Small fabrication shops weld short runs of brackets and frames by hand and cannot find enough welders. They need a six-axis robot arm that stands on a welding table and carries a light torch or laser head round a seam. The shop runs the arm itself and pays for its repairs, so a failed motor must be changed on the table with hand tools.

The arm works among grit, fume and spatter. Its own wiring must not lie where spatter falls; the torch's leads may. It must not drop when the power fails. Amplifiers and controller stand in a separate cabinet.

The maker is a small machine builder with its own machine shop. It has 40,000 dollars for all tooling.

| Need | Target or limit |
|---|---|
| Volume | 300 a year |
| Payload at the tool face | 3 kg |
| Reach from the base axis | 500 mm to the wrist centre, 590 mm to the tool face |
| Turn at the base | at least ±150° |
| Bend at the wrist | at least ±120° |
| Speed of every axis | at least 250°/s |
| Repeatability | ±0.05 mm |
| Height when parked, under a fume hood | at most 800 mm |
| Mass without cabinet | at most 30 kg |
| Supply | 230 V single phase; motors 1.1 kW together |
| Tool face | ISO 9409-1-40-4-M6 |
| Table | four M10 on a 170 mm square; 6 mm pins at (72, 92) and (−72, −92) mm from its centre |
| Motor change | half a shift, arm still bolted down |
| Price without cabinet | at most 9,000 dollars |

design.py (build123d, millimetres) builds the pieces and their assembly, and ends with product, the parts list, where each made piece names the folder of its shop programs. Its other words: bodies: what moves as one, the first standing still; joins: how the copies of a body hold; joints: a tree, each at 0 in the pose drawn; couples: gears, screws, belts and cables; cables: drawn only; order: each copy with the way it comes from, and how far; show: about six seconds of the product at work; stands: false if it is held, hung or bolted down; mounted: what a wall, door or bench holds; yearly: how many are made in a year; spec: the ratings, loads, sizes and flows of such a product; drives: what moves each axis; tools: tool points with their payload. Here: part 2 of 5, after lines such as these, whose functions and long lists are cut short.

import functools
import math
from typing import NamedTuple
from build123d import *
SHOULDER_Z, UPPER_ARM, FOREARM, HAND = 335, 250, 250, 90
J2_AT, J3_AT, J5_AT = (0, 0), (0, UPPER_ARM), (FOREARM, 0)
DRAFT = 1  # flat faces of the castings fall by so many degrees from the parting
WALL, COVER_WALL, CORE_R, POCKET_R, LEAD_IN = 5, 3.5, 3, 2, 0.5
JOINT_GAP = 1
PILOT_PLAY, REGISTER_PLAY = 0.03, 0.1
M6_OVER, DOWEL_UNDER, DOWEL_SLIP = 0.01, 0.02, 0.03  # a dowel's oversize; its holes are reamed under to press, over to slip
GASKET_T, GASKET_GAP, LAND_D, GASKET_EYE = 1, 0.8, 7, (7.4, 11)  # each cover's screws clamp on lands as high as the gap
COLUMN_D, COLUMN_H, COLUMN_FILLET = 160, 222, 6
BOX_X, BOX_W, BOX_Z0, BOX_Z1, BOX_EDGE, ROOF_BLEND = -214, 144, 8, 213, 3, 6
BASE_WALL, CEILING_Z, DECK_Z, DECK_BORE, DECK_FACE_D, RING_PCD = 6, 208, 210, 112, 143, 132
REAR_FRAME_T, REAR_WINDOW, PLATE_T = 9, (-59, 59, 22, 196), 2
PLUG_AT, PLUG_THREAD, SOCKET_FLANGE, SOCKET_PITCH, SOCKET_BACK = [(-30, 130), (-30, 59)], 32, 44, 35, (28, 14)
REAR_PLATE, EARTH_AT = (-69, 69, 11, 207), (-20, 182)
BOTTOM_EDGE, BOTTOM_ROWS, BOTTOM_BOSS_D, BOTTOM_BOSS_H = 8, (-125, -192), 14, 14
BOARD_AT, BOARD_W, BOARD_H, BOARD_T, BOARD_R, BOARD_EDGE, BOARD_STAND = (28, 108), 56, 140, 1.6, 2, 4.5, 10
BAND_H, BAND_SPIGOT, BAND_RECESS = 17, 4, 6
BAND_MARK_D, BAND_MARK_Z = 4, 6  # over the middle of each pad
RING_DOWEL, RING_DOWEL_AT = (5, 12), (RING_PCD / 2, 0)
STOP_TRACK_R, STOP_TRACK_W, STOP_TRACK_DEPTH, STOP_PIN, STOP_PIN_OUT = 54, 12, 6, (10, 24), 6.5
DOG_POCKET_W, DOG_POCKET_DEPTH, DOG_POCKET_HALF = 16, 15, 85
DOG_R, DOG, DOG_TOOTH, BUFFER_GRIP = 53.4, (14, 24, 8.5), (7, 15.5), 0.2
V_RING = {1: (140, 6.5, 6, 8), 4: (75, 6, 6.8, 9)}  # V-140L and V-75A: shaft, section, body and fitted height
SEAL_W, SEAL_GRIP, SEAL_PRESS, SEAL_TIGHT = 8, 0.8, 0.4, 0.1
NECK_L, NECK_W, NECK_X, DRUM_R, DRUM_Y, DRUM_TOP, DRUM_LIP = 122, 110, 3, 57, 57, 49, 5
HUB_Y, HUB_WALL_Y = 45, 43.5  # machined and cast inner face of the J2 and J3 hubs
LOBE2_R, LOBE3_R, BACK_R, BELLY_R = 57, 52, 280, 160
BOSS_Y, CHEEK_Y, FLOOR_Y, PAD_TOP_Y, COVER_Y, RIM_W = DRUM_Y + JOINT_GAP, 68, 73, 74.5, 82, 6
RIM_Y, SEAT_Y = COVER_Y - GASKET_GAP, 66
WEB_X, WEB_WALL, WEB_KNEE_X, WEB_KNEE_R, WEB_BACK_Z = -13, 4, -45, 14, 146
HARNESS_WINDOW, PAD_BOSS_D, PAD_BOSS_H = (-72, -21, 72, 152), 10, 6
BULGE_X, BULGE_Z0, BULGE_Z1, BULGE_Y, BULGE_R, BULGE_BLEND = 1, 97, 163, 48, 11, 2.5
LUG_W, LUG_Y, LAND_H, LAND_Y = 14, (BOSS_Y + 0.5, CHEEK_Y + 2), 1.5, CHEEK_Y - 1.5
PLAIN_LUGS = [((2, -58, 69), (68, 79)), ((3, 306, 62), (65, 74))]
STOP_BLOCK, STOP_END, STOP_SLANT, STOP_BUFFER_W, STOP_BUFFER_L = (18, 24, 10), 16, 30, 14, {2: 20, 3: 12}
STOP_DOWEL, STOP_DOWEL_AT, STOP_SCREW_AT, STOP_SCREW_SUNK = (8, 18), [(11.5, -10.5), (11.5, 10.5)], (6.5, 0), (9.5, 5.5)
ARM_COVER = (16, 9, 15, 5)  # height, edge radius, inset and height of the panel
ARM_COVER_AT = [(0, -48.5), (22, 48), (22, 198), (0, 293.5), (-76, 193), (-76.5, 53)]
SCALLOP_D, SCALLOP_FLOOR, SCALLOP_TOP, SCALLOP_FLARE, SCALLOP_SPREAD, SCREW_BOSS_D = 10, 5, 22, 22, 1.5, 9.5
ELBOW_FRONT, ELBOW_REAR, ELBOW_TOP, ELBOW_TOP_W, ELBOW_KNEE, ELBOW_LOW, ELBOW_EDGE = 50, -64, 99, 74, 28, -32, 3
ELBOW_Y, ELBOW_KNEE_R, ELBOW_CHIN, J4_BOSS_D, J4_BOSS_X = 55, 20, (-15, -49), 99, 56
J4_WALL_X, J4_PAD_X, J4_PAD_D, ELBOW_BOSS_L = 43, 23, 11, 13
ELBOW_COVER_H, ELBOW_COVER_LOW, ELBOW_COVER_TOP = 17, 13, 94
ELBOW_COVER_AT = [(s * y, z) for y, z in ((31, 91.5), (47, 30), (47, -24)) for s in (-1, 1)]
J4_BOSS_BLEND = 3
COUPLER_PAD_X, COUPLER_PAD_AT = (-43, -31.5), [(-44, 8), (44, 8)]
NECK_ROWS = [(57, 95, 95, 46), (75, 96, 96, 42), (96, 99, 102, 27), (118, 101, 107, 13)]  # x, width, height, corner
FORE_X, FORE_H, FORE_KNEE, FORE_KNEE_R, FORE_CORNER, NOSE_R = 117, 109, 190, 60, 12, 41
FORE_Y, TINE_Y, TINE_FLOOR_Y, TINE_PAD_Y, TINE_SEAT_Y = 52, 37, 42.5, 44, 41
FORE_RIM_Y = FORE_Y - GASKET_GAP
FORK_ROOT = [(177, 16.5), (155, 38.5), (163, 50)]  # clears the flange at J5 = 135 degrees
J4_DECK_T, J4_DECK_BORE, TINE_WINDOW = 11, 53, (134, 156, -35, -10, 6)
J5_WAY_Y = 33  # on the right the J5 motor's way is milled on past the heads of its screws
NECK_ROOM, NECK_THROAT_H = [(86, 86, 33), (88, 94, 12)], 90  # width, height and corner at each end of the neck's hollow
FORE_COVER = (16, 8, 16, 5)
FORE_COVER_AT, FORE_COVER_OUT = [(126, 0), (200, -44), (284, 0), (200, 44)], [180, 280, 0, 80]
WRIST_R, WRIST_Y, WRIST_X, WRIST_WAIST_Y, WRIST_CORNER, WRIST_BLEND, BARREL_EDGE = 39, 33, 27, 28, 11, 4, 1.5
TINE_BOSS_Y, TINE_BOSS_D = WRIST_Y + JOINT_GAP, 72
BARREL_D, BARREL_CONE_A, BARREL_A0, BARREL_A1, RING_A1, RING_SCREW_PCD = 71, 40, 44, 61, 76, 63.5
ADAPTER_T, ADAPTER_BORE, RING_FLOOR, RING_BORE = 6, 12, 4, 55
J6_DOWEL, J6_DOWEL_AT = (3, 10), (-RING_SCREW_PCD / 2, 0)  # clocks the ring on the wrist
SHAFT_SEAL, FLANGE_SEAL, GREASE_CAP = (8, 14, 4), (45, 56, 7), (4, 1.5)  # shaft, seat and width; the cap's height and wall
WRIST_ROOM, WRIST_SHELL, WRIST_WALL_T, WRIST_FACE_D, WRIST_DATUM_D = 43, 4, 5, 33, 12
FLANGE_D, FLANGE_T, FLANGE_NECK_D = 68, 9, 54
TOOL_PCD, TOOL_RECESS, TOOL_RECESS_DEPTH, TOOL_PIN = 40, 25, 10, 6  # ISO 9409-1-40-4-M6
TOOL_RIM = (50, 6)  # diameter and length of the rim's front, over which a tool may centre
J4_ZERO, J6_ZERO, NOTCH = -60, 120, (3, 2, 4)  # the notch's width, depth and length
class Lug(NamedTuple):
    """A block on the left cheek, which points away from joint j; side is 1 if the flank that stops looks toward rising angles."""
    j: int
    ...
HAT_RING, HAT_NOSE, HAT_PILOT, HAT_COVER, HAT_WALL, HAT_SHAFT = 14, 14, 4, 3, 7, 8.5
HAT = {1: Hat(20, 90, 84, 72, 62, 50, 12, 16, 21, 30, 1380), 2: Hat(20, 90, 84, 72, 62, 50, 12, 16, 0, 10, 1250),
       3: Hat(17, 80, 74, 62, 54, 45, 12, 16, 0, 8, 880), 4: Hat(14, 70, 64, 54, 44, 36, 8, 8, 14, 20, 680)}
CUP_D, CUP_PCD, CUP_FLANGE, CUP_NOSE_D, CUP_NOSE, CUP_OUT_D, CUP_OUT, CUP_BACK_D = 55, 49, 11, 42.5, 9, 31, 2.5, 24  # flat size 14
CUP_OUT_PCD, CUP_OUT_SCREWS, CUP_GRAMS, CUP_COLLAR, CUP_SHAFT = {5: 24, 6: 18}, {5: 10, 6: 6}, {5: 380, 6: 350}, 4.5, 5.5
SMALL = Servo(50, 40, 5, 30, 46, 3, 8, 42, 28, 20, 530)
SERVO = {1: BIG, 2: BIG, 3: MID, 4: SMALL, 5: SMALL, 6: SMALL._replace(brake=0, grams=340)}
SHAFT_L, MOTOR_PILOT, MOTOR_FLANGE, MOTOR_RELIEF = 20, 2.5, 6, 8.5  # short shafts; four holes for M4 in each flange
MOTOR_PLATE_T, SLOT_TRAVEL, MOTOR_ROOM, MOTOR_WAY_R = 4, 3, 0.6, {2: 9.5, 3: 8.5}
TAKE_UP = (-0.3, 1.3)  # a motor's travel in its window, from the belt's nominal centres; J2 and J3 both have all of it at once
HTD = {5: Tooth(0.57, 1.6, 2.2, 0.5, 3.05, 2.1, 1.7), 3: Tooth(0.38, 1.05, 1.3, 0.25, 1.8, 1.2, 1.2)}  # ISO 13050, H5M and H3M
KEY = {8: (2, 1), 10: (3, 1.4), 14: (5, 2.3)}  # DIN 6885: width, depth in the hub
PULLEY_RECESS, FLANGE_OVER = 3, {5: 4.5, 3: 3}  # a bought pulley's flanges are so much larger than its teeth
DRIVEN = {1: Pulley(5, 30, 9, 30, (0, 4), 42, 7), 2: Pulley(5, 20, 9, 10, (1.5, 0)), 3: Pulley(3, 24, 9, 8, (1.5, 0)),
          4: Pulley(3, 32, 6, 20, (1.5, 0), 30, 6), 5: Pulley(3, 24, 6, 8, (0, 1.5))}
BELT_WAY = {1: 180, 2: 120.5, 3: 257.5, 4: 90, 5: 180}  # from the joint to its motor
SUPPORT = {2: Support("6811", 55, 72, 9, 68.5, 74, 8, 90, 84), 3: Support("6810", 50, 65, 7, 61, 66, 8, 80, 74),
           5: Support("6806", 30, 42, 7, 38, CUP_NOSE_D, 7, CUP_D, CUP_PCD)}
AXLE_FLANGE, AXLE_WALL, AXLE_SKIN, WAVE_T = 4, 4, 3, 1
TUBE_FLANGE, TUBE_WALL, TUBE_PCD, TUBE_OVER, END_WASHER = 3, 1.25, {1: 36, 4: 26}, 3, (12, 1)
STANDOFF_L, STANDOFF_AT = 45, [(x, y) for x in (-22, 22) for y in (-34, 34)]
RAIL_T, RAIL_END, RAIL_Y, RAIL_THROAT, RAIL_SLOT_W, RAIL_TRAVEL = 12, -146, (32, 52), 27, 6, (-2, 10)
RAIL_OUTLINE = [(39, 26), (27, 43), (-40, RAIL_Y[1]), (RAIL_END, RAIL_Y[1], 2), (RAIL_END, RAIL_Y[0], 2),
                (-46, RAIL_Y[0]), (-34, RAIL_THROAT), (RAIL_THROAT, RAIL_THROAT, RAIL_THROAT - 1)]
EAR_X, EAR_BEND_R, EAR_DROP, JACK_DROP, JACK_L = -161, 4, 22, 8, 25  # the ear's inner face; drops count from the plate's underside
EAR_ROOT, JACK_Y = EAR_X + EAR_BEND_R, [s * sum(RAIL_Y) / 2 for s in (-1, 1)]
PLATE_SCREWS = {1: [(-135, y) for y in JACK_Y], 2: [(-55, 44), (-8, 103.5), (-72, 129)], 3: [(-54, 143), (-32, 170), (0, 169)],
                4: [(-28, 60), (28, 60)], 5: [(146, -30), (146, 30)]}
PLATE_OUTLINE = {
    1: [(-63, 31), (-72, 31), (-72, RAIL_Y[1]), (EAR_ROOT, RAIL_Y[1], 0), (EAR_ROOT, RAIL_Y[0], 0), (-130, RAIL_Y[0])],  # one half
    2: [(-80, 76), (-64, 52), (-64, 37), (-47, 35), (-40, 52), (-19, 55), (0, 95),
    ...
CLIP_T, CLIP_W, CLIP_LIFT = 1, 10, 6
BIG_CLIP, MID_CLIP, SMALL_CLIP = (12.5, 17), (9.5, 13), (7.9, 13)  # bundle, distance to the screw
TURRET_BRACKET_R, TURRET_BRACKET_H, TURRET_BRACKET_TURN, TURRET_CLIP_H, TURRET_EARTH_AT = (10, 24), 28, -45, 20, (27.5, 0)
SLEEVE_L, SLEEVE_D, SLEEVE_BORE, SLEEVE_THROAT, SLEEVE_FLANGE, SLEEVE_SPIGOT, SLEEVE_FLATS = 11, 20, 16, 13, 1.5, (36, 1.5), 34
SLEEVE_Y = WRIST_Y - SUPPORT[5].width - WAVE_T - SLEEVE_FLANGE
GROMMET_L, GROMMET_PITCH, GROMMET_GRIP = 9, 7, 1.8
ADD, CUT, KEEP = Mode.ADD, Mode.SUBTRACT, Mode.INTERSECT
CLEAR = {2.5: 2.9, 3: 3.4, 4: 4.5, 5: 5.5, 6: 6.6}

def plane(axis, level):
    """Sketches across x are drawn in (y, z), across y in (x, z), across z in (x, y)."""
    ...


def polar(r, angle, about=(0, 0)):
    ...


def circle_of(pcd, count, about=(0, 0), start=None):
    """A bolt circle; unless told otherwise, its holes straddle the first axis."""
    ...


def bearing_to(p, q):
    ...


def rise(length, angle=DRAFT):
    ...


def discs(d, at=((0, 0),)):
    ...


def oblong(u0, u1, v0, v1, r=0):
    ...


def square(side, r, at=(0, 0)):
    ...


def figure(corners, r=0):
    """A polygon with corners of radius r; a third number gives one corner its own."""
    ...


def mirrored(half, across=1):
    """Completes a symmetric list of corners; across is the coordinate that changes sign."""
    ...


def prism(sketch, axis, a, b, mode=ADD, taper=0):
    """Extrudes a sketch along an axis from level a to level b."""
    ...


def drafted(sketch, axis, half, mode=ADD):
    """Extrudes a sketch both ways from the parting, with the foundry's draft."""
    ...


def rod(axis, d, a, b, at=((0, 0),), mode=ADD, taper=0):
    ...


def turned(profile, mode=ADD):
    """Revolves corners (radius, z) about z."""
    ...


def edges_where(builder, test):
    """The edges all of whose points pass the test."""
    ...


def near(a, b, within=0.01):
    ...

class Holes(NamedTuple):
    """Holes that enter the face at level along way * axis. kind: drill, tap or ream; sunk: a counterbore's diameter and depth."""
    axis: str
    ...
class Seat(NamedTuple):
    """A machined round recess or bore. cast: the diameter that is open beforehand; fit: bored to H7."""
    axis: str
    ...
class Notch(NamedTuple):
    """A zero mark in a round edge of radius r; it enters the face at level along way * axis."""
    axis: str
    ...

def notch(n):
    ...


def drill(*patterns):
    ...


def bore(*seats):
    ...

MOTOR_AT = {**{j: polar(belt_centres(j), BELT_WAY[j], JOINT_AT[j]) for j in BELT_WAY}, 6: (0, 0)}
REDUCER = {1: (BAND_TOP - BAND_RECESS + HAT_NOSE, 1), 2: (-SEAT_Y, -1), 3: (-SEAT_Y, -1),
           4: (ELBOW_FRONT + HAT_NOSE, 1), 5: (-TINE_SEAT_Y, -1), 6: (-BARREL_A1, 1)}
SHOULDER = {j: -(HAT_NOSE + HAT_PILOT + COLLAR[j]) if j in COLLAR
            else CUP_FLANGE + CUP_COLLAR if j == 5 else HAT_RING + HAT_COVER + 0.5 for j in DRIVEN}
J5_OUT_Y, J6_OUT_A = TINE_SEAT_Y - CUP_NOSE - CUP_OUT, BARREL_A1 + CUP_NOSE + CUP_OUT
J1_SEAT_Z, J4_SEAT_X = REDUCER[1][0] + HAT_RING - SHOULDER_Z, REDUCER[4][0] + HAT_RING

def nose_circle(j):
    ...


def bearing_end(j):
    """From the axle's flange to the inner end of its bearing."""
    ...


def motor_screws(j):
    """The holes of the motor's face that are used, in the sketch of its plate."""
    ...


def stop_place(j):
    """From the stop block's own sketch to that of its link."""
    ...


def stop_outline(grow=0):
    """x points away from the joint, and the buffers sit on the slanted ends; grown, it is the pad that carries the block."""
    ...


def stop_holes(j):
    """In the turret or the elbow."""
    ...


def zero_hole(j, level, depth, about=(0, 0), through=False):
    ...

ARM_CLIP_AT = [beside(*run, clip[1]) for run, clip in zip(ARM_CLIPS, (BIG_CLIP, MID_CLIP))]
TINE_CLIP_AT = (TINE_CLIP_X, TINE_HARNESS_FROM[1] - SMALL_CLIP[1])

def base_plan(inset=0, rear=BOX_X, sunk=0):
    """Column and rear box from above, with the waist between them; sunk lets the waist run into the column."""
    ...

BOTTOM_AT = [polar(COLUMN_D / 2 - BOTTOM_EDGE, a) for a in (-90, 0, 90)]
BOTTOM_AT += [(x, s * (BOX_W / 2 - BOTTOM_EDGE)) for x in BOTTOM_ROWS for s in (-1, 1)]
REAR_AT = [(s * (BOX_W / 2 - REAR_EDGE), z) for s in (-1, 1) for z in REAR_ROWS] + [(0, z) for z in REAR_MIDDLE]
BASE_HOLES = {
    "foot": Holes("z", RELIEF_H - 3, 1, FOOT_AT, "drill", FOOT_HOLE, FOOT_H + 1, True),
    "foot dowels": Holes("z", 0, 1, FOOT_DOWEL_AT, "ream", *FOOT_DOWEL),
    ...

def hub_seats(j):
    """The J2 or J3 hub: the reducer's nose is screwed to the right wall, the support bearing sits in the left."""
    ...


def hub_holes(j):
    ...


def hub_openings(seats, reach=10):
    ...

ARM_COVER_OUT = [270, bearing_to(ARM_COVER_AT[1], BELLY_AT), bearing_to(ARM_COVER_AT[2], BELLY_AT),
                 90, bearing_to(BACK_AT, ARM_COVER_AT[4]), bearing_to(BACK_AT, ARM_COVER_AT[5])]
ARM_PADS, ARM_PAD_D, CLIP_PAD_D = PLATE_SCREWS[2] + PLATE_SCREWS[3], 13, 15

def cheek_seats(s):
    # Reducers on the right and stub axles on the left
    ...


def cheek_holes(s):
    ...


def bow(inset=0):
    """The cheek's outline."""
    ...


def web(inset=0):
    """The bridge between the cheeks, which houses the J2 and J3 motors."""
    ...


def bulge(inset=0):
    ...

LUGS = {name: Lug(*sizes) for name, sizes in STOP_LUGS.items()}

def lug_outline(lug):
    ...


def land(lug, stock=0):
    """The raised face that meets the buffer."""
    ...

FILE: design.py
@functools.cache
def arm_skin():
    with BuildPart() as p:
        prism(web(), "y", -CHEEK_Y, CHEEK_Y)
        add(bulge())
        root = edges_where(p, lambda v: near(v.X, WEB_X) and v.Z > BULGE_Z0 - 0.1 and v.Y < BULGE_Y + 0.1
                           and (v.Y > BULGE_Y - BULGE_R - 0.1 or near(v.Z, BULGE_Z0)))
        fillet(root, BULGE_BLEND)
        for s in (-1, 1):
            prism(bow(), "y", s * CHEEK_Y, s * RIM_Y, taper=DRAFT)
            rod("y", 2 * LOBE2_R, s * BOSS_Y, s * CHEEK_Y)
            rod("y", 2 * LOBE3_R, s * BOSS_Y, s * CHEEK_Y, [J3_AT])
            with BuildPart(mode=Mode.PRIVATE) as pocket:
                prism(bow(RIM_W), "y", s * RIM_Y, s * FLOOR_Y, taper=2)
                for at, out in zip(ARM_COVER_AT, ARM_COVER_OUT):
                    prism(screw_boss(at, out), "y", s * FLOOR_Y, s * RIM_Y, CUT, 2)
                rod("y", ARM_PAD_D if s < 0 else CLIP_PAD_D, s * FLOOR_Y,
                    -PAD_TOP_Y if s < 0 else RIM_Y, ARM_PADS if s < 0 else ARM_CLIP_AT, CUT, 2)
            add(pocket.part, mode=CUT)
        rod("y", PAD_BOSS_D, -CHEEK_Y, PAD_BOSS_H - CHEEK_Y, ARM_PADS)
        for lug in LUGS.values():
            prism(lug_outline(lug), "y", *LUG_Y)
            if lug.land:
                prism(land(lug), "y", LUG_Y[0], LAND_Y)
        for sizes, span in PLAIN_LUGS:
            prism(lug_outline(Lug(*sizes)), "y", *span, taper=DRAFT)
    return p.part


def screw_boss(at, out, d=SCREW_BOSS_D):
    """A boss that is tied to the rim."""
    with BuildSketch() as s:
        with Locations(polar(4, out, at)):
            SlotCenterToCenter(8, d, rotation=out)
    return s.sketch


def harness_window(grow=0):
    # In the left cheek, where the leads of the J2 and J3 motors leave the harness
    x0, x1, z0, z1 = HARNESS_WINDOW
    return oblong(x0 - grow, x1 + grow, z0 - grow, z1 + grow, 10)


@functools.cache
def arm_room():
    with BuildPart() as p:
        prism(web(WEB_WALL), "y", -CHEEK_Y, CHEEK_Y)
        add(bulge(WEB_WALL))
        rod("y", PAD_BOSS_D, -CHEEK_Y, PAD_BOSS_H - CHEEK_Y, ARM_PADS, CUT)
        for j in (2, 3):
            prism(motor_window(j), "y", -RIM_Y - 10, -CHEEK_Y + 1)
        prism(harness_window(), "y", CHEEK_Y - 1, RIM_Y + 10)
    return p.part


def motor_window(j, r=None):
    """Milled to size, so that the motor slides freely when its belt is tensioned."""
    half, (xs, zs) = SERVO[j].frame / 2 + MOTOR_ROOM, zip(*(polar(t, BELT_WAY[j], MOTOR_AT[j]) for t in TAKE_UP))
    return oblong(min(xs) - half, max(xs) + half, min(zs) - half, max(zs) + half, r or SERVO[j].corner + MOTOR_ROOM)


def motor_way_end(j):
    return SERVO[j].stator + SERVO[j].brake + MOTOR_ROOM - PAD_TOP_Y


def make_upper_arm():
    with BuildPart() as p:
        add(arm_skin())
        add(arm_room(), mode=CUT)
        for j, r in MOTOR_WAY_R.items():
            prism(motor_window(j, r), "y", -FLOOR_Y, motor_way_end(j), CUT)
        for s in (-1, 1):
            bore(*cheek_seats(s).values())
            drill(*cheek_holes(s).values())
    return p.part


# ================================================================ elbow

def elbow_front(inset=0):
    """The elbow's section seen along the forearm."""
    slope = math.atan2(ELBOW_Y - ELBOW_TOP_W / 2, ELBOW_TOP - ELBOW_KNEE)
    top = ELBOW_TOP_W / 2 - inset * (1 - math.sin(slope)) / math.cos(slope)
    return [(top, ELBOW_TOP - inset), (ELBOW_Y - inset, ELBOW_KNEE - inset * math.tan(slope / 2)), (ELBOW_Y - inset, ELBOW_LOW + inset)]


def elbow_outline(inset=0):
    """The rear face, which the cover follows."""
    top, knee, low = elbow_front(inset + 0.7)
    return figure(mirrored([(*top, 6.5 - min(inset, 4)), (*knee, ELBOW_KNEE_R), (*low, 6.5 - min(inset, 4))], 0))


ELBOW_COVER_OUT = [bearing_to((0, 0), (math.copysign(1, y), k)) for (y, z), k in zip(ELBOW_COVER_AT, (1, 1, 0.1, 0.1, -1, -1))]
ELBOW_SEATS = {**hub_seats(3),
               "J4 recess": Seat("x", J4_BOSS_X, -1, HAT[4].nose_d + 4, J4_BOSS_X - ELBOW_FRONT, HAT[4].pilot_d - 4),
               "J4 pilot": Seat("x", ELBOW_FRONT, -1, HAT[4].pilot_d, ELBOW_FRONT - J4_WALL_X + 1.5, HAT[4].pilot_d - 4, True, True),
               "J4 screw face": Seat("x", J4_WALL_X - 1.5, 1, HAT[4].nose_d, 1.5, HAT[4].pilot_d - 4)}
ELBOW_HOLES = {"nose": hub_holes(3),
               "J4 nose": Holes("x", ELBOW_FRONT, -1, nose_circle(4), "drill", CLEAR[3], HAT_WALL, True),
               "cover": Holes("x", ELBOW_REAR, 1, ELBOW_COVER_AT, "tap", 4, 8),
               "J4 plate": Holes("x", J4_PAD_X, 1, PLATE_SCREWS[4], "tap", 4, 8.5),
               "coupler plate": Holes("x", COUPLER_PAD_X[0], 1, COUPLER_PAD_AT, "tap", 4, 7.5),
               "J3 zero": zero_hole(3, DRUM_Y, 3), **stop_holes(3)}
ELBOW_MARK = Notch("x", J4_BOSS_X, -1, J4_BOSS_D / 2, J4_ZERO)


def elbow_side(inset=0, rear=ELBOW_REAR - 5):
    front, top, low = ELBOW_FRONT + 0.5 - inset, ELBOW_TOP + 0.5 - inset, ELBOW_LOW - 1 + inset
    return figure([(rear, top), (front, top), (front, 0), (ELBOW_CHIN[0], ELBOW_CHIN[1] + inset), (ELBOW_REAR + 8, low), (rear, low)])


def elbow_section(inset=0):
    top, knee, low = elbow_front(inset)
    over = (top[0] - (knee[0] - top[0]) * 5 / (top[1] - knee[1]), top[1] + 5)
    return figure(mirrored([over, (*knee, ELBOW_KNEE_R), (low[0], -2 * LOBE3_R)], 0))


@functools.cache
def elbow_skin():
    with BuildPart() as p:
        drafted(elbow_side(), "y", ELBOW_Y + 2)
        prism(elbow_section(), "x", ELBOW_REAR, ELBOW_FRONT + 5, KEEP)
        brow = edges_where(p, lambda v: v.Z > ELBOW_TOP - 1 and v.X > ELBOW_FRONT - 1)
        flanks = edges_where(p, lambda v: abs(v.Y) > ELBOW_TOP_W / 2 - 1 and (v.Z > ELBOW_TOP - 1 or v.X > ELBOW_FRONT - 1))
        fillet(brow + flanks, ELBOW_EDGE)
        drafted(discs(2 * (LOBE3_R + rise(DRUM_Y))), "y", DRUM_Y)
        rod("x", J4_BOSS_D, 0, J4_BOSS_X)
        root = edges_where(p, lambda v: near(math.hypot(v.Y, v.Z), J4_BOSS_D / 2) and v.X < J4_BOSS_X - 1)
        fillet([e for e in root if e.geom_type != GeomType.LINE], J4_BOSS_BLEND)
        prism(stop_place(3) * stop_outline(1), "y", DRUM_Y, HUB_WALL_Y, taper=-DRAFT)
    return p.part


@functools.cache
def elbow_room():
    with BuildPart() as p:
        prism(elbow_side(WALL + 0.5, ELBOW_REAR - 10), "y", -ELBOW_Y, ELBOW_Y)
        rod("y", 2 * (LOBE3_R - WALL), -ELBOW_Y, ELBOW_Y)
        prism(elbow_section(WALL), "x", ELBOW_REAR - 10, ELBOW_FRONT, KEEP)
        rod("x", J4_BOSS_D - 2 * WALL, 0, J4_WALL_X - 1.5)
        rod("x", J4_BOSS_D - 2, J4_WALL_X - 1.5, J4_BOSS_X, mode=CUT)
        for s in (-1, 1):
            rod("y", SUPPORT[3].outside + 2 * WALL, s * HUB_WALL_Y, s * DRUM_Y, mode=CUT)
        for at, out in zip(ELBOW_COVER_AT, ELBOW_COVER_OUT):
            prism(screw_boss(at, out), "x", ELBOW_REAR - 10, ELBOW_REAR + ELBOW_BOSS_L, CUT)
        rod("x", J4_PAD_D, J4_PAD_X, ELBOW_FRONT, PLATE_SCREWS[4], CUT)
        prism(stop_place(3) * stop_outline(1), "y", HUB_WALL_Y - 1, DRUM_Y, CUT)
        for at in COUPLER_PAD_AT:
            prism(screw_boss(at, bearing_to((0, at[1]), at)), "x", *COUPLER_PAD_X, CUT)
        hub_openings(ELBOW_SEATS)
        rod("x", ELBOW_SEATS["J4 pilot"].cast, 0, J4_BOSS_X + 10)
    return p.part


def seal_groove(j):
    with BuildSketch() as s:
        Circle(V_RING[j][0] / 2 + SEAL_W)
        Circle(V_RING[j][0] / 2, mode=CUT)
    return s.sketch


def seal_depth(j):
    return V_RING[j][3] - JOINT_GAP


def make_elbow_housing():
    with BuildPart() as p:
        add(elbow_skin())
        add(elbow_room(), mode=CUT)
        bore(*ELBOW_SEATS.values())
        prism(seal_groove(4), "x", J4_BOSS_X, J4_BOSS_X - seal_depth(4), CUT)
        drill(*ELBOW_HOLES.values())
        notch(ELBOW_MARK)
    return p.part


# ================================================================ forearm

FORE_SEATS = {"J4 mouth": Seat("x", NECK_ROWS[0][0], 1, HAT[4].ring_d + 2, REDUCER[4][0] - NECK_ROWS[0][0], HAT[4].ring_d - 4),
              "J4 ring": Seat("x", REDUCER[4][0], 1, HAT[4].ring_d, HAT_RING, HAT[4].ring_d - 4, True),
              "J4 cover": Seat("x", J4_SEAT_X, 1, J4_DECK_BORE, J4_DECK_T, J4_DECK_BORE - 4, False, True)}
FORE_HOLES = {"J4 ring": Holes("x", J4_SEAT_X, 1, circle_of(HAT[4].ring_pcd, HAT[4].screws), "tap", 3, 7.5)}
FORE_MARK = Notch("x", NECK_ROWS[0][0], 1, NECK_ROWS[0][1] / 2, J4_ZERO)


def tine_seats(s):
    return {"flange": Seat("y", s * TINE_FLOOR_Y, -s, CUP_D + 1, TINE_FLOOR_Y - TINE_SEAT_Y,
                           CUP_NOSE_D - 4, at=J5_AT, over=FORE_RIM_Y - TINE_FLOOR_Y),
            "pilot": Seat("y", s * TINE_SEAT_Y, -s, CUP_NOSE_D, TINE_SEAT_Y - TINE_BOSS_Y,
                          CUP_NOSE_D - 4, True, True, J5_AT)}


def tine_holes(s):
    return {"cover": Holes("y", s * FORE_RIM_Y, -s, FORE_COVER_AT, "tap", 4, 8),
            "J5": Holes("y", s * TINE_SEAT_Y, -s, circle_of(CUP_PCD, 6, J5_AT), "tap", 3, TINE_SEAT_Y - TINE_BOSS_Y, True),
            "inside": Holes("y", -TINE_PAD_Y, 1, PLATE_SCREWS[5], "tap", 4, 8.5) if s < 0
            else Holes("y", FORE_RIM_Y, -1, [TINE_CLIP_AT], "tap", 4, 8),
            **({"J5 zero": zero_hole(5, TINE_FLOOR_Y, TINE_FLOOR_Y - TINE_BOSS_Y, J5_AT, True)} if s > 0 else {})}


def tine(inset=0):
    """The forearm's outline from the side: parallel up to the knee, then tangent to the nose."""
    knee = (FORE_KNEE, FORE_H / 2)
    normal = bearing_to(J5_AT, knee) - math.degrees(math.acos(NOSE_R / math.dist(J5_AT, knee)))
    touch, top = polar(NOSE_R - inset, normal, J5_AT), FORE_H / 2 - inset
    bend = FORE_KNEE - rise(inset, (90 - normal) / 2)
    with BuildSketch() as s:
        with BuildLine():
            Polyline(*mirrored([touch, (bend, top), (FORE_X + inset, top)]))
            ThreePointArc((touch[0], -touch[1]), (FOREARM + NOSE_R - inset, 0), touch)
        make_face()
        fillet([v for v in s.vertices() if near(v.X, bend)], FORE_KNEE_R - inset)
        fillet(s.vertices().group_by(Axis.X)[0], FORE_CORNER - inset if inset < RIM_W + 1 else FORE_CORNER - 2)
    return s.sketch


def neck_section(w, h, r):
    """Round at J4 and nearly square at the box; top and bottom fall from the parting with the draft."""
    edge = h / 2 - rise(w / 2, 1.5)
    return figure(mirrored([(0, h / 2), (w / 2, edge, r), (w / 2, -edge, r), (0, -h / 2)], 0))

def fork_gap(inset=0):
    half = [(x - inset * (1 if k == 0 else 1.2), z - inset * 0.4 * (k == 0), 3) for k, (x, z) in enumerate(FORK_ROOT)]
    return figure(mirrored([*half, (half[-1][0], FORE_H), (2 * FOREARM, FORE_H)]))


@functools.cache
def fore_skin():
    with BuildPart() as p:
        drafted(tine(-rise(FORE_RIM_Y)), "y", FORE_RIM_Y)
        loft([plane("x", x) * neck_section(w, h, r) for x, w, h, r in NECK_ROWS])
        prism(neck_section(*NECK_ROWS[-1][1:]), "x", NECK_ROWS[-1][0], FORE_X + FORE_CORNER)
        prism(fork_gap(), "y", -TINE_Y, TINE_Y, CUT)
        for s in (-1, 1):
            rod("y", TINE_BOSS_D, s * TINE_BOSS_Y, s * TINE_Y, [J5_AT])
            with BuildPart(mode=Mode.PRIVATE) as pocket:
                prism(tine(RIM_W), "y", s * FORE_RIM_Y, s * TINE_FLOOR_Y, taper=2)
                fillet(edges_where(pocket, lambda v: near(v.Y, s * TINE_FLOOR_Y)), POCKET_R)
                for at, out in zip(FORE_COVER_AT, FORE_COVER_OUT):
                    prism(screw_boss(at, out), "y", s * TINE_FLOOR_Y, s * FORE_RIM_Y, CUT, 2)
                rod("y", ARM_PAD_D, s * TINE_FLOOR_Y, -TINE_PAD_Y if s < 0 else FORE_RIM_Y,
                    PLATE_SCREWS[5] if s < 0 else [TINE_CLIP_AT], CUT, 2)
            add(pocket.part, mode=CUT)
    return p.part


def tine_window(s):
    # The J5 motor passes through both tines, and the harness beside it through the left one
    with BuildSketch() as window:
        add(motor_window(5))
        if s > 0:
            add(oblong(*TINE_WINDOW))
    return window.sketch


@functools.cache
def fore_room():
    start, high = J4_SEAT_X + J4_DECK_T, FORE_H / 2 - WALL
    with BuildPart() as p:
        prism(oblong(FORE_X + WALL, FOREARM, -high, high, 8), "y", -TINE_Y, TINE_Y)
        prism(fork_gap(WALL - 1), "y", -TINE_Y, TINE_Y, CUT)
        prism(oblong(FORK_ROOT[1][0] - WALL, FOREARM, FORK_ROOT[1][1], FORE_H), "y", -TINE_Y, TINE_Y, CUT)
        prism(oblong(FORK_ROOT[1][0] - WALL, FOREARM, -FORK_ROOT[1][1], -FORE_H), "y", -TINE_Y, TINE_Y, CUT)
        loft([plane("x", x) * oblong(-w / 2, w / 2, -h / 2, h / 2, r) for x, (w, h, r) in zip((start, FORE_X - 1), NECK_ROOM)])
        prism(oblong(-TINE_Y + 1, TINE_Y - 1, -NECK_THROAT_H / 2, NECK_THROAT_H / 2, 8), "x", FORE_X - 2, FORE_X + WALL + 9)
        rod("y", PAD_BOSS_D, -TINE_Y, PAD_BOSS_H - TINE_Y, PLATE_SCREWS[5], CUT)
        for s in (-1, 1):
            prism(tine_window(s), "y", s * (TINE_Y - 1), s * (FORE_Y + 10))
        rod("x", FORE_SEATS["J4 cover"].cast, J4_SEAT_X - 3, start + 1)
        rod("x", FORE_SEATS["J4 ring"].cast, NECK_ROWS[0][0] - 10, J4_SEAT_X - 2)
    return p.part


def make_forearm():
    with BuildPart() as p:
        add(fore_skin())
        add(fore_room(), mode=CUT)
        prism(motor_window(5), "y", -TINE_Y, -J5_WAY_Y, CUT)
        bore(*FORE_SEATS.values())
        drill(*FORE_HOLES.values())
        notch(FORE_MARK)
        for s in (-1, 1):
            bore(*tine_seats(s).values())
            drill(*tine_holes(s).values())
    return p.part


# ================================================================ wrist body

J6_BORE_L, J5_RECESS_Y = CUP_FLANGE + ADAPTER_T + 0.5, TINE_SEAT_Y - CUP_NOSE - JOINT_GAP
WRIST_SEATS = {"J5 recess": Seat("y", -WRIST_Y, 1, CUP_NOSE_D + 2, WRIST_Y - J5_RECESS_Y),
               "J5 pilot": Seat("y", -J5_RECESS_Y, 1, CUP_OUT_D, J5_RECESS_Y - J5_OUT_Y, fit=True),
               "bearing": Seat("y", WRIST_Y, -1, SUPPORT[5].outside, WRIST_Y - SLEEVE_Y, SLEEVE_FLATS - 4, True),
               "screw face": Seat("y", -WRIST_ROOM / 2, -1, WRIST_FACE_D, J5_OUT_Y - WRIST_WALL_T - WRIST_ROOM / 2),
               "J6": Seat("z", -BARREL_A1, 1, CUP_D, J6_BORE_L, CUP_D - 4, True)}
WRIST_HOLES = {"J5": Holes("y", -J5_OUT_Y, 1, circle_of(CUP_OUT_PCD[5], CUP_OUT_SCREWS[5]), "drill", CLEAR[3], WRIST_WALL_T, True),
               "datum": Holes("y", WRIST_WALL_T - J5_OUT_Y, -1, [(0, 0)], "ream", WRIST_DATUM_D, WRIST_WALL_T, True),
               "J5 zero": zero_hole(5, WRIST_Y, 5),
               "ring dowel": Holes("z", -BARREL_A1, 1, [J6_DOWEL_AT], "ream", J6_DOWEL[0] - DOWEL_UNDER, J6_DOWEL[1] / 2),
               "ring": Holes("z", -BARREL_A1, 1, circle_of(RING_SCREW_PCD, 6), "tap", 2.5, 7)}
BARREL_MARK = Notch("z", -BARREL_A1, 1, BARREL_D / 2, 0)


def sleeve_window():
    """The opening in the shoulder behind the J5 bearing, with its two flats"""
    with BuildSketch() as s:
        Circle(SUPPORT[5].shoulder_d / 2)
        Rectangle(SLEEVE_FLATS, SUPPORT[5].outside, mode=KEEP)
        fillet(s.vertices().filter_by(lambda v: abs(v.Y) > 1), 6.5)
    return s.sketch


@functools.cache
def wrist_skin():
    side = WRIST_WAIST_Y - rise(WRIST_X, 2)
    with BuildPart() as p:
        rod("y", 2 * WRIST_R, -WRIST_Y, WRIST_Y)
        prism(figure(mirrored([(0, WRIST_WAIST_Y), (WRIST_X, side, WRIST_CORNER),
                               (WRIST_X, -side, WRIST_CORNER), (0, -WRIST_WAIST_Y)], 0)), "z", 0, -BARREL_A0 - 1)
        fillet(edges_where(p, lambda v: near(math.hypot(v.X, v.Z), WRIST_R) and abs(v.Y) < WRIST_Y - 1), WRIST_BLEND)
        turned([(0, -BARREL_CONE_A), (WRIST_X - 1, -BARREL_CONE_A),
                (BARREL_D / 2, -BARREL_A0, BARREL_EDGE), (BARREL_D / 2, -BARREL_A1), (0, -BARREL_A1)])
    return p.part


@functools.cache
def wrist_room():
    with BuildPart() as p:
        rod("y", 2 * (WRIST_R - WRIST_SHELL), -WRIST_ROOM / 2, WRIST_ROOM / 2)
        fillet(edges_where(p, lambda v: near(abs(v.Y), WRIST_ROOM / 2)), CORE_R)
        prism(square(WRIST_ROOM, 7), "z", 0, -BARREL_A1 - 10)
        # The J6 seat is cored round, so that the barrel is cast with an even wall
        r, floor = WRIST_SEATS["J6"].cast / 2, J6_BORE_L - BARREL_A1 - 2
        turned([(0, floor), (r, floor, CORE_R), (r, -BARREL_A1 - 10), (0, -BARREL_A1 - 10)])
        rod("y", WRIST_SEATS["bearing"].cast, 0, WRIST_Y + 10)
    return p.part


def make_wrist_body():
    with BuildPart() as p:
        add(wrist_skin())
        add(wrist_room(), mode=CUT)
        bore(*WRIST_SEATS.values())
        prism(sleeve_window(), "y", SLEEVE_Y, WRIST_ROOM / 2 - 0.5, CUT)
        drill(*WRIST_HOLES.values())
        notch(BARREL_MARK)
    return p.part


# ================================================================ covers: the rim lies on z = 0

def scallop(at, out, grow=0):
    """The notch for a screw head, which flares toward the cover's edge."""
    r = SCALLOP_D / 2 + grow
    left, right = polar(r, out + 90 + SCALLOP_FLARE, at), polar(r, out - 90 - SCALLOP_FLARE, at)
    with BuildSketch() as s:
        with BuildLine():
            ThreePointArc(left, polar(r, out + 180, at), right)
            Polyline(right, polar(20 + grow, out - SCALLOP_FLARE, right), polar(20 + grow, out + SCALLOP_FLARE, left), left)
        make_face()
    return s.sketch


def cover_skin(cover):
    """A cover's outside, with its screws sunk in scallops."""
    body, _, screws, outs = COVERS[cover]
    with BuildPart() as p:
        add(body(0))
        for at, out in zip(screws, outs):
            loft([plane("z", SCALLOP_FLOOR) * scallop(at, out), plane("z", SCALLOP_TOP) * scallop(at, out, SCALLOP_SPREAD)],
                 ruled=True, mode=CUT)
    return p.part


def cover_room(cover):
    body, _, screws, outs = COVERS[cover]
    with BuildPart() as p:
        add(body(COVER_WALL))
        for at, out in zip(screws, outs):
            loft([plane("z", -1) * scallop(at, out, COVER_WALL - 0.3),
                  plane("z", SCALLOP_TOP) * scallop(at, out, COVER_WALL + SCALLOP_SPREAD)], ruled=True, mode=CUT)
    return p.part


def lid(outline, high, r, inset, panel, wall):
    """A rounded shoulder with a raised flat panel; with wall, the room inside it."""
    with BuildPart() as p:
        prism(outline(wall), "z", 0, high - wall, taper=2)
        fillet(edges_where(p, lambda v: near(v.Z, high - wall)), r - wall)
        prism(outline(inset + wall / 3), "z", high - wall, high + panel - wall, taper=52)
        foot = p.faces().filter_by(lambda f: near(f.center().Z, high - wall) and f.inner_wires())[0].inner_wires()[0].edges()
        fillet(foot + edges_where(p, lambda v: near(v.Z, high + panel - wall)), 3)
    return p.part


def elbow_hood(wall):
    """Its back leans forward toward the top, to pass the bridge when the arm is straight."""
    high, low = ELBOW_COVER_H - wall, ELBOW_COVER_LOW - wall
    side = [(ELBOW_LOW - 5, -1), (ELBOW_TOP + 5, -1), (ELBOW_TOP + 5, SCALLOP_FLOOR + 1 - wall),
            (ELBOW_COVER_TOP - wall / 2, SCALLOP_FLOOR + 1.5 - wall, 1),
            (ELBOW_COVER_TOP - 3 - wall, low, 4.5 - wall), (10, high, 50), (ELBOW_LOW + 14, high, 12), (ELBOW_LOW - 5, low - 6)]
    with BuildPart() as p:
        prism(elbow_outline(wall), "z", 0, ELBOW_COVER_H + 1, taper=5 - wall / 2)
        prism(figure(side), "x", -ELBOW_Y - 1, ELBOW_Y + 1, KEEP)
    return p.part


# Body, outline, screws and the way each scallop opens
COVERS = {"arm": (functools.partial(lid, bow, *ARM_COVER), bow, ARM_COVER_AT, ARM_COVER_OUT),
          "forearm": (functools.partial(lid, tine, *FORE_COVER), tine, FORE_COVER_AT, FORE_COVER_OUT),
          "elbow": (elbow_hood, elbow_outline, ELBOW_COVER_AT, ELBOW_COVER_OUT)}


def cover_holes(cover):
    return Holes("z", -GASKET_GAP, 1, COVERS[cover][2], "drill", CLEAR[4], GASKET_GAP + SCALLOP_FLOOR, True)


@functools.cache
def make_cover(cover):
    with BuildPart() as p:
        add(cover_skin(cover))
        add(cover_room(cover), mode=CUT)
        rod("z", LAND_D, 0, -GASKET_GAP, cover_holes(cover).at)
        drill(cover_holes(cover))
    return p.part


def make_left_arm_cover():
    with BuildPart() as p:
        add(make_cover("arm"))
        mirror(about=Plane.XZ, mode=Mode.REPLACE)
    return p.part


# ================================================================ turned pieces, along their own z

def chamfered(corners):
    """A corner with a third number is broken by so much."""
    out = []
    for before, c, after in zip([corners[-1], *corners], corners, [*corners[1:], corners[0]]):
        out += [tuple(round(v, 3) for v in polar(c[2], bearing_to(c, n), c)) for n in (before, after)] if len(c) > 2 else [c]
    return out


def ring_profile():
    """z = 0 is the face that stands on the base."""
    r, spigot, pilot, recess = COLUMN_D / 2, (DECK_BORE - REGISTER_PLAY) / 2, HAT[1].pilot_d / 2, HAT[1].nose_d / 2 + 2
    return chamfered([(pilot, -BAND_SPIGOT, LEAD_IN), (spigot, -BAND_SPIGOT, LEAD_IN),
                      (spigot, 0), (r, 0, LEAD_IN), (r, BAND_H, LEAD_IN),
                      (recess, BAND_H, LEAD_IN), (recess, BAND_H - BAND_RECESS), (pilot, BAND_H - BAND_RECESS, LEAD_IN)])


RING_HOLES = {"base": Holes("z", 0, 1, BASE_HOLES["ring"].at, "tap", 5, 9.5),
              "dowel": Holes("z", 0, 1, [RING_DOWEL_AT], "ream", RING_DOWEL[0] + DOWEL_SLIP, RING_DOWEL[1] / 2 + 0.5),
              "standoffs": Holes("z", -BAND_SPIGOT, 1, STANDOFF_AT, "tap", 5, 9.5),
              "nose": Holes("z", -BAND_SPIGOT, 1, nose_circle(1), "drill",
                            CLEAR[3], BAND_SPIGOT + BAND_H - BAND_RECESS, True, (6, 4))}
RING_MARKS = [Holes("y", s * COLUMN_D / 2, -s, [(0, BAND_MARK_Z)], "drill", BAND_MARK_D, 4) for s in (-1, 1)]


def dog_pocket(grow=0):
    """The deeper stretch of the track, at the back."""
    ends = (180 - DOG_POCKET_HALF, 180, 180 + DOG_POCKET_HALF)
    with BuildSketch() as s:
        SlotArc(Edge.make_three_point_arc(*(polar(STOP_TRACK_R, a) for a in ends)), DOG_POCKET_W + 2 * grow)
    return s.sketch


def make_j1_ring():
    with BuildPart() as p:
        turned(ring_profile())
        with BuildSketch(Plane.XY.offset(BAND_H)):
            Circle(STOP_TRACK_R + STOP_TRACK_W / 2)
            Circle(STOP_TRACK_R - STOP_TRACK_W / 2, mode=CUT)
        extrude(amount=-STOP_TRACK_DEPTH, mode=CUT)
        prism(dog_pocket(), "z", BAND_H, BAND_H - DOG_POCKET_DEPTH, CUT)
        prism(seal_groove(1), "z", BAND_H, BAND_H - seal_depth(1), CUT)
        drill(*RING_HOLES.values(), *RING_MARKS)
    return p.part


def make_stop_dog():
    # It lies along the track between its two buffers, and the turret keeps it in
    (wide, long, high), (tooth, top) = DOG, DOG_TOOTH
    with BuildPart() as p:
        prism(oblong(-wide / 2, wide / 2, -long / 2, long / 2), "z", 0, high)
        prism(oblong(-wide / 2, wide / 2, -tooth / 2, tooth / 2), "z", high, top)
    return p.part


STOP_BLOCK_HOLES = {"screw": Holes("z", STOP_BLOCK[2], -1, [STOP_SCREW_AT], "drill", CLEAR[5], STOP_BLOCK[2], True, STOP_SCREW_SUNK),
                    "dowels": Holes("z", STOP_BLOCK[2], -1, STOP_DOWEL_AT, "ream", STOP_DOWEL[0] + DOWEL_SLIP, STOP_BLOCK[2], True)}


@functools.cache
def make_stop_block():
    with BuildPart() as p:
        prism(stop_outline(), "z", 0, STOP_BLOCK[2])
        drill(*STOP_BLOCK_HOLES.values())
    return p.part


def sleeve_profile():
    # z = 0 lies on the wrist's shoulder; it turns with the wrist inside the J5 axle
    rim, r, hole, throat = (SUPPORT[5].outside - REGISTER_PLAY) / 2, SLEEVE_D / 2, SLEEVE_BORE / 2, SLEEVE_THROAT / 2
    spigot, end, floor = SLEEVE_SPIGOT[0] / 2, -SLEEVE_SPIGOT[1], SLEEVE_L - GROMMET_L
    return chamfered([(throat, end, 1), (spigot, end, 0.3), (spigot, 0), (rim, 0, 0.3), (rim, SLEEVE_FLANGE), (r, SLEEVE_FLANGE),
                      (r, SLEEVE_L, 0.3), (hole, SLEEVE_L, 1), (hole, floor), (throat, floor)])


SLEEVE_FLAT_X = (SLEEVE_FLATS - REGISTER_PLAY) / 2


def make_lead_sleeve():
    with BuildPart() as p:
        turned(sleeve_profile())
        for s in (-1, 1):
            prism(oblong(s * SLEEVE_FLAT_X, s * SLEEVE_FLATS, -SLEEVE_D, SLEEVE_D), "z", 0, -SLEEVE_SPIGOT[1], CUT)
    return p.part


AXLE_RELIEF = (0.3, 2)  # depth and width, for the grinding wheel


def axle_seats(j):
    """The ground diameters, each with its two ends: the journal is k5."""
    s, end = SUPPORT[j], bearing_end(j)
    return [(s.bore + 0.01, end, end + s.width), (s.pilot_d - PILOT_PLAY, -s.pilot, 0)]


def axle_profile(j, stock=0):
    # z = 0 is the seat of the flange, and the harness runs through the bore
    s, end = SUPPORT[j], bearing_end(j)
    journal, pilot = (d / 2 + stock for d, _, _ in axle_seats(j))
    hole, mouth, floor = s.bore / 2 - AXLE_WALL, s.pilot_d / 2 - AXLE_SKIN, AXLE_SKIN - s.pilot
    collar, flange = s.bore / 2 + 2, s.flange_d / 2 - 0.25
    return chamfered([(hole, end, 1), (journal, end, LEAD_IN + stock), (journal, end + s.width), (collar, end + s.width),
                      (collar, -s.pilot), (pilot, -s.pilot, LEAD_IN + stock), (pilot, 0), (flange, 0), (flange, AXLE_FLANGE, LEAD_IN),
                      (mouth, AXLE_FLANGE, 1), (mouth, floor), (hole, floor, 1)])


def axle_holes(j):
    return Holes("z", AXLE_FLANGE, -1, circle_of(SUPPORT[j].pcd, 6), "drill", CLEAR[3], AXLE_FLANGE, True)


def make_stub_axle(j):
    r, shoulder = SUPPORT[j].bore / 2, axle_seats(j)[0][2]
    deep, wide = AXLE_RELIEF
    with BuildPart() as p:
        turned(axle_profile(j))
        turned([(r - deep, shoulder - wide), (r + 1, shoulder - wide), (r + 1, shoulder), (r - deep, shoulder)], CUT)
        drill(axle_holes(j))
    return p.part


def pulley_length(p):
    return p.hub + sum(p.flanges) + p.belt + 1.5


def teeth_span(p):
    return p.hub + p.flanges[0], pulley_length(p) - p.flanges[1]


def tube_profile(j):
    # Keeps the harness off the fast hollow shaft; z = 0 lies on the reducer's back
    r, end = HAT[j].bore / 2 - 0.5, SHOULDER[j] - pulley_length(DRIVEN[j]) - TUBE_OVER - HAT_RING - HAT_COVER
    return chamfered([(r - TUBE_WALL, end), (r, end, 0.3), (r, 0), (TUBE_PCD[j] / 2 + 4, 0),
                      (TUBE_PCD[j] / 2 + 4, TUBE_FLANGE), (r - TUBE_WALL, TUBE_FLANGE, 1)])


def tube_holes(j):
    return Holes("z", TUBE_FLANGE, -1, circle_of(TUBE_PCD[j], 2), "drill", CLEAR[3], TUBE_FLANGE, True)


def make_cable_tube(j):
    with BuildPart() as p:
        turned(tube_profile(j))
        drill(tube_holes(j))
    return p.part


def gap_points(p):
    """The upper half of the tooth gap that lies on +x: the centres of its root and its tip, and where the tip's arc ends and begins."""
    t, r = HTD[p.pitch], p.tip_d / 2
    root, tip, apart = r - t.depth + t.root_r, r - t.tip_r, t.root_r + t.tip_r
    angle = math.degrees(math.acos((root ** 2 + tip ** 2 - apart ** 2) / (2 * root * tip)))
    centre = polar(tip, angle)
    return (root, 0), centre, polar(t.tip_r, bearing_to(centre, (root, 0)), centre), polar(r, angle)


def tooth_gaps(p):
    t, (root, _, flank, crest) = HTD[p.pitch], gap_points(p)
    low = lambda at: (at[0], -at[1])
    with BuildSketch(mode=Mode.PRIVATE) as gap:
        with BuildLine():
            RadiusArc(crest, flank, t.tip_r)
            ThreePointArc(flank, (root[0] - t.root_r, 0), low(flank))
            RadiusArc(low(flank), low(crest), t.tip_r)
            Polyline(low(crest), (crest[0] + 1, -crest[1]), (crest[0] + 1, crest[1]), crest)
        make_face()
    with BuildSketch() as s:
        with PolarLocations(0, p.teeth):
            add(gap.sketch)
    return s.sketch


def keyway(d, depth=None):
    return oblong(0, d / 2 + (KEY[d][1] if depth is None else depth), -KEY[d][0] / 2, KEY[d][0] / 2)


def pulley_profile(j):
    # One flange only, so that the teeth can be milled
    p = DRIVEN[j]
    r, tip, rim, end, recess = p.bore / 2, p.tip_d / 2, p.tip_d / 2 + 2, pulley_length(p), END_WASHER[0] / 2 + 0.5
    first, last = teeth_span(p)
    back = [(p.hub_d / 2, 0, 0.3), (p.hub_d / 2, p.hub)] if p.hub else []
    teeth = [(rim, p.hub), (rim, first), (tip, first), (tip, end)] if p.flanges[0] else [(tip, first), (tip, last), (rim, last), (rim, end)]
    front = [(r, end, 0.3)] if p.hub else [(recess, end), (recess, end - PULLEY_RECESS), (r, end - PULLEY_RECESS)]
    return chamfered([(r, 0, 0.3), *back, *teeth, *front])


GRUB = {1: (4, 6), 4: (3, 5)}  # set screws on two flats of the hollow shaft: thread, length
FLAT = 0.5


def grub_holes(j):
    p = DRIVEN[j]
    return [Holes(axis, p.hub_d / 2, -1, [(0, p.hub / 2)], "tap", GRUB[j][0], (p.hub_d - p.bore) / 2, True) for axis in "xy"]


def make_joint_pulley(j):
    p = DRIVEN[j]
    with BuildPart() as b:
        turned(pulley_profile(j))
        prism(tooth_gaps(p), "z", *teeth_span(p), CUT)
        if p.hub:
            drill(*grub_holes(j))
        else:
            prism(keyway(p.bore), "z", 0, pulley_length(p), CUT)
    return b.part


ADAPTER_SPIGOT, ADAPTER_SEAL = 2, (32, 1.5, 1.1, 2)  # O-ring bore and cord; groove depth and width
ADAPTER_HOLES = {"reducer": Holes("z", 0, 1, circle_of(CUP_PCD, 6), "tap", 3, ADAPTER_T, True),
                 "motor": Holes("z", 0, 1, motor_screws(6), "tap", 4, ADAPTER_T, True)}


def adapter_profile():
    # Between the J6 motor and its reducer; z = 0 lies on the reducer's back
    r, spigot, pilot = CUP_D / 2 - 0.2, (CUP_BACK_D - PILOT_PLAY) / 2, SMALL.pilot_d / 2
    hole, floor, seat, shoulder = ADAPTER_BORE / 2, ADAPTER_T - MOTOR_PILOT - 0.5, SHAFT_SEAL[1] / 2, SHAFT_SEAL[2] - ADAPTER_SPIGOT
    return chamfered([(seat, -ADAPTER_SPIGOT, LEAD_IN), (spigot, -ADAPTER_SPIGOT, 0.3), (spigot, 0), (r, 0, 0.3), (r, ADAPTER_T, 0.3),
                      (pilot, ADAPTER_T, 0.3), (pilot, floor), (hole, floor), (hole, shoulder), (seat, shoulder)])


def make_j6_adapter():
    bore_d, _, deep, wide = ADAPTER_SEAL
    with BuildPart() as p:
        turned(adapter_profile())
        turned([(bore_d / 2, 0), (bore_d / 2 + wide, 0), (bore_d / 2 + wide, deep), (bore_d / 2, deep)], CUT)
        drill(*ADAPTER_HOLES.values())
    return p.part


J6_RING_L, J6_RING_SUNK = RING_A1 - BARREL_A1, (5, 5)
J6_RING_HOLES = {"reducer": Holes("z", RING_FLOOR, -1, circle_of(CUP_PCD, 6), "drill", CLEAR[3], RING_FLOOR, True),
                 "wrist": Holes("z", J6_RING_L, -1, WRIST_HOLES["ring"].at, "drill",
                                CLEAR[2.5], J6_RING_L, True, J6_RING_SUNK),
                 "dowel": Holes("z", J6_RING_L, -1, [J6_DOWEL_AT], "ream", J6_DOWEL[0] + DOWEL_SLIP, J6_RING_L, True)}
# One notch meets the barrel's mark, and the other takes the key that masters the flange
J6_RING_MARKS = {"barrel": Notch("z", 0, 1, BARREL_D / 2, BARREL_MARK.angle), "flange": Notch("z", J6_RING_L, -1, BARREL_D / 2, -J6_ZERO)}


def j6_ring_profile():
    seat, shoulder = FLANGE_SEAL[1] / 2, J6_RING_L - FLANGE_SEAL[2]
    return chamfered([(CUP_NOSE_D / 2, 0, LEAD_IN), (BARREL_D / 2, 0, LEAD_IN), (BARREL_D / 2, J6_RING_L, 0.3), (seat, J6_RING_L, LEAD_IN),
                      (seat, shoulder), (RING_BORE / 2, shoulder), (RING_BORE / 2, RING_FLOOR), (CUP_NOSE_D / 2, RING_FLOOR)])


def make_j6_ring():
    with BuildPart() as p:
        turned(j6_ring_profile())
        drill(*J6_RING_HOLES.values())
        for mark in J6_RING_MARKS.values():
            notch(mark)
    return p.part


FLANGE_L, FLANGE_SPIGOT, JOURNAL_END = HAND - J6_OUT_A, 1.5, RING_A1 - J6_OUT_A + 0.5
FLANGE_HOLES = {"tool": Holes("z", FLANGE_L, -1, circle_of(TOOL_PCD, 4), "tap", 6, 9),
                "pin": Holes("z", FLANGE_L, -1, [(-TOOL_PCD / 2, 0)], "ream", TOOL_PIN, 7),
                "reducer": Holes("z", FLANGE_L - TOOL_RECESS_DEPTH, -1, circle_of(CUP_OUT_PCD[6], CUP_OUT_SCREWS[6]),
                                 "drill", CLEAR[3], FLANGE_L - TOOL_RECESS_DEPTH, True)}
FLANGE_MARK = Notch("z", FLANGE_L - FLANGE_T, 1, FLANGE_D / 2, -J6_ZERO)


def flange_profile():
    """z = 0 lies on the reducer's output. The seal's lip runs on the plated journal, and the neck shields it."""
    pilot, neck, r, floor = CUP_OUT_D / 2, FLANGE_NECK_D / 2, FLANGE_D / 2, FLANGE_L - TOOL_RECESS_DEPTH
    journal = FLANGE_SEAL[0] / 2
    return chamfered([(0, 0), (pilot, 0), (pilot, -FLANGE_SPIGOT, 0.3), (journal, -FLANGE_SPIGOT, 1),
                      (journal, JOURNAL_END), (neck, JOURNAL_END, 0.3),
                      (neck, FLANGE_L - FLANGE_T), (r, FLANGE_L - FLANGE_T, LEAD_IN),
                      (r, FLANGE_L - TOOL_RIM[1], LEAD_IN), (TOOL_RIM[0] / 2, FLANGE_L - TOOL_RIM[1]), (TOOL_RIM[0] / 2, FLANGE_L, LEAD_IN),
                      (TOOL_RECESS / 2, FLANGE_L, LEAD_IN), (TOOL_RECESS / 2, floor), (0, floor)])


def make_tool_flange():
    with BuildPart() as p:
        turned(flange_profile())
        drill(*FLANGE_HOLES.values())
        notch(FLANGE_MARK)
    return p.part

# ================================================================ sheet pieces, all

def plate_flat(j, ears=0):
    """A motor plate, about the motor's axis; its slots run along the belt and set the tension. J1's slots are in its rail,
    and its blank is longer by the ears."""
    with BuildSketch() as s:
        add(figure(mirrored(PLATE_OUTLINE[j]) if j == 1 else PLATE_OUTLINE[j], 3))
        add(discs(SERVO[j].pilot_d + 0.4, [MOTOR_AT[j]]), mode=CUT)
        if j > 1:
            with Locations(*PLATE_SCREWS[j]):
                SlotCenterToCenter(SLOT_TRAVEL, CLEAR[4], rotation=BELT_WAY[j], mode=CUT)
        elif ears:
            add([oblong(EAR_ROOT - ears, EAR_ROOT, side * RAIL_Y[0], side * RAIL_Y[1]) for side in (-1, 1)])
    return Pos(-MOTOR_AT[j][0], -MOTOR_AT[j][1]) * s.sketch


def plate_holes(j):
    """Tapped for the motor, and on J1 for the screws that clamp it and jack it."""
    u, v = MOTOR_AT[j]
    tapped = lambda places, d: Holes("z", 0, 1, [(x - u, y - v) for x, y in places], "tap", d, MOTOR_PLATE_T, True)
    jacks = Holes("x", EAR_X - MOTOR_PLATE_T - u, 1, [(y, -JACK_DROP) for y in JACK_Y], "tap", 5, MOTOR_PLATE_T, True)
    return [tapped(motor_screws(j), 4), *([tapped(PLATE_SCREWS[j], 5), jacks] if j == 1 else [])]


def ear_section():
    root, inner, outer = (x - MOTOR_AT[1][0] for x in (EAR_ROOT + 1, EAR_X, EAR_X - MOTOR_PLATE_T))
    return figure([(root, 0), (inner, 0, EAR_BEND_R), (inner, -EAR_DROP), (outer, -EAR_DROP),
                   (outer, MOTOR_PLATE_T, EAR_BEND_R + MOTOR_PLATE_T), (root, MOTOR_PLATE_T)])


def make_motor_plate(j):
    with BuildPart() as p:
        prism(plate_flat(j), "z", 0, MOTOR_PLATE_T)
        for side in (-1, 1) if j == 1 else ():
            prism(ear_section(), "y", side * RAIL_Y[0], side * RAIL_Y[1])
        drill(*plate_holes(j))
    return p.part


RAIL_HOLES = Holes("z", RAIL_T, -1, STANDOFF_AT, "drill", CLEAR[5], RAIL_T, True)
RAIL_SLOTS = [[(x + travel, y) for travel in RAIL_TRAVEL] for x, y in PLATE_SCREWS[1]]


def rail_flat():
    return figure(mirrored(RAIL_OUTLINE), 8)


def make_j1_rail():
    """Hangs from the J1 ring on four standoffs. Its throat passes the harness, and its arms lie beside the motor."""
    with BuildPart() as p:
        prism(rail_flat(), "z", 0, RAIL_T)
        with BuildSketch():
            for ends in RAIL_SLOTS:
                SlotArc(Edge.make_line(*ends), RAIL_SLOT_W)
        extrude(amount=RAIL_T, mode=CUT)
        drill(RAIL_HOLES)
    return p.part


BOARD_SCREWS = [(x * (BOARD_W / 2 - BOARD_EDGE), y * (BOARD_H / 2 - BOARD_EDGE)) for x in (-1, 1) for y in (-1, 1)]
BOARD_POSTS = [(BOARD_AT[0] + x, BOARD_AT[1] + y) for x, y in BOARD_SCREWS]
SOCKET_SCREWS = [at for plug in PLUG_AT for at in circle_of(SOCKET_PITCH * math.sqrt(2), 4, plug)]
POST_D, STUD_D, STUD_L, CLINCH_NUT = 4.2, 4, 10, (5.4, 0.9, 7.9, 2)  # self-clinching parts; the nut's shank and body
REAR_HOLES = {"earth": Holes("z", 0, 1, [EARTH_AT], "ream", STUD_D, PLATE_T, True),
              "posts": Holes("z", 0, 1, BOARD_POSTS, "ream", POST_D, PLATE_T, True)}


def rear_flat():
    with BuildSketch() as s:
        add(oblong(*REAR_PLATE, 6))
        add(discs(CLEAR[4], REAR_AT), mode=CUT)
        add(discs(PLUG_THREAD + 0.6, PLUG_AT), mode=CUT)
        add(discs(CLEAR[3], SOCKET_SCREWS), mode=CUT)
    return s.sketch


def make_connector_plate():
    with BuildPart() as p:
        prism(rear_flat(), "z", 0, PLATE_T)
        drill(*REAR_HOLES.values())
    return p.part


def bottom_flat():
    with BuildSketch() as s:
        add(base_plan(1.5, BOX_X + 1.5))
        fillet(s.vertices().group_by(Axis.X)[0], 4)
        add(discs(CLEAR[4], BOTTOM_AT), mode=CUT)
    return s.sketch


def make_bottom_plate():
    with BuildPart() as p:
        prism(bottom_flat(), "z", 0, PLATE_T)
    return p.part


def rear_gasket_flat():
    with BuildSketch() as s:
        add(oblong(*REAR_PLATE, 6))
        add(oblong(*REAR_WINDOW, 10), mode=CUT)
        add(discs(CLEAR[4], REAR_AT), mode=CUT)
    return s.sketch


def make_rear_gasket():
    with BuildPart() as p:
        prism(rear_gasket_flat(), "z", 0, GASKET_T)
    return p.part


def bottom_gasket_flat():
    """Follows the base's lower face and its bosses."""
    with BuildSketch() as room:
        add(base_plan(BASE_WALL, BOX_X + REAR_FRAME_T + 3))
        add(discs(BOTTOM_BOSS_D, BOTTOM_AT), mode=CUT)
    with BuildSketch() as s:
        add(bottom_flat())
        add(room.sketch, mode=CUT)
    return s.sketch


def make_bottom_gasket():
    with BuildPart() as p:
        prism(bottom_gasket_flat(), "z", 0, GASKET_T)
    return p.part


BRACKET_BEND_R = 2
TURRET_BRACKET_AT = circle_of(TUBE_PCD[1], 2, start=90 - TURRET_BRACKET_TURN)
TURRET_BRACKET_HOLE = Holes("x", CLIP_LIFT, 1, [(BIG_CLIP[1], TURRET_CLIP_H)], "ream", CLINCH_NUT[0], PLATE_T, True)


def turret_bracket_foot(end=CLIP_LIFT - BRACKET_BEND_R):
    """Three quarters of a ring, which runs out along x."""
    inner, outer = TURRET_BRACKET_R
    with BuildSketch() as s:
        Circle(outer)
        Circle(inner, mode=CUT)
        add(oblong(0, 2 * outer, -4, 2 * outer), mode=CUT)
        add(oblong(0, end, inner, outer))
        add(discs(CLEAR[3], TURRET_BRACKET_AT), mode=CUT)
    return s.sketch
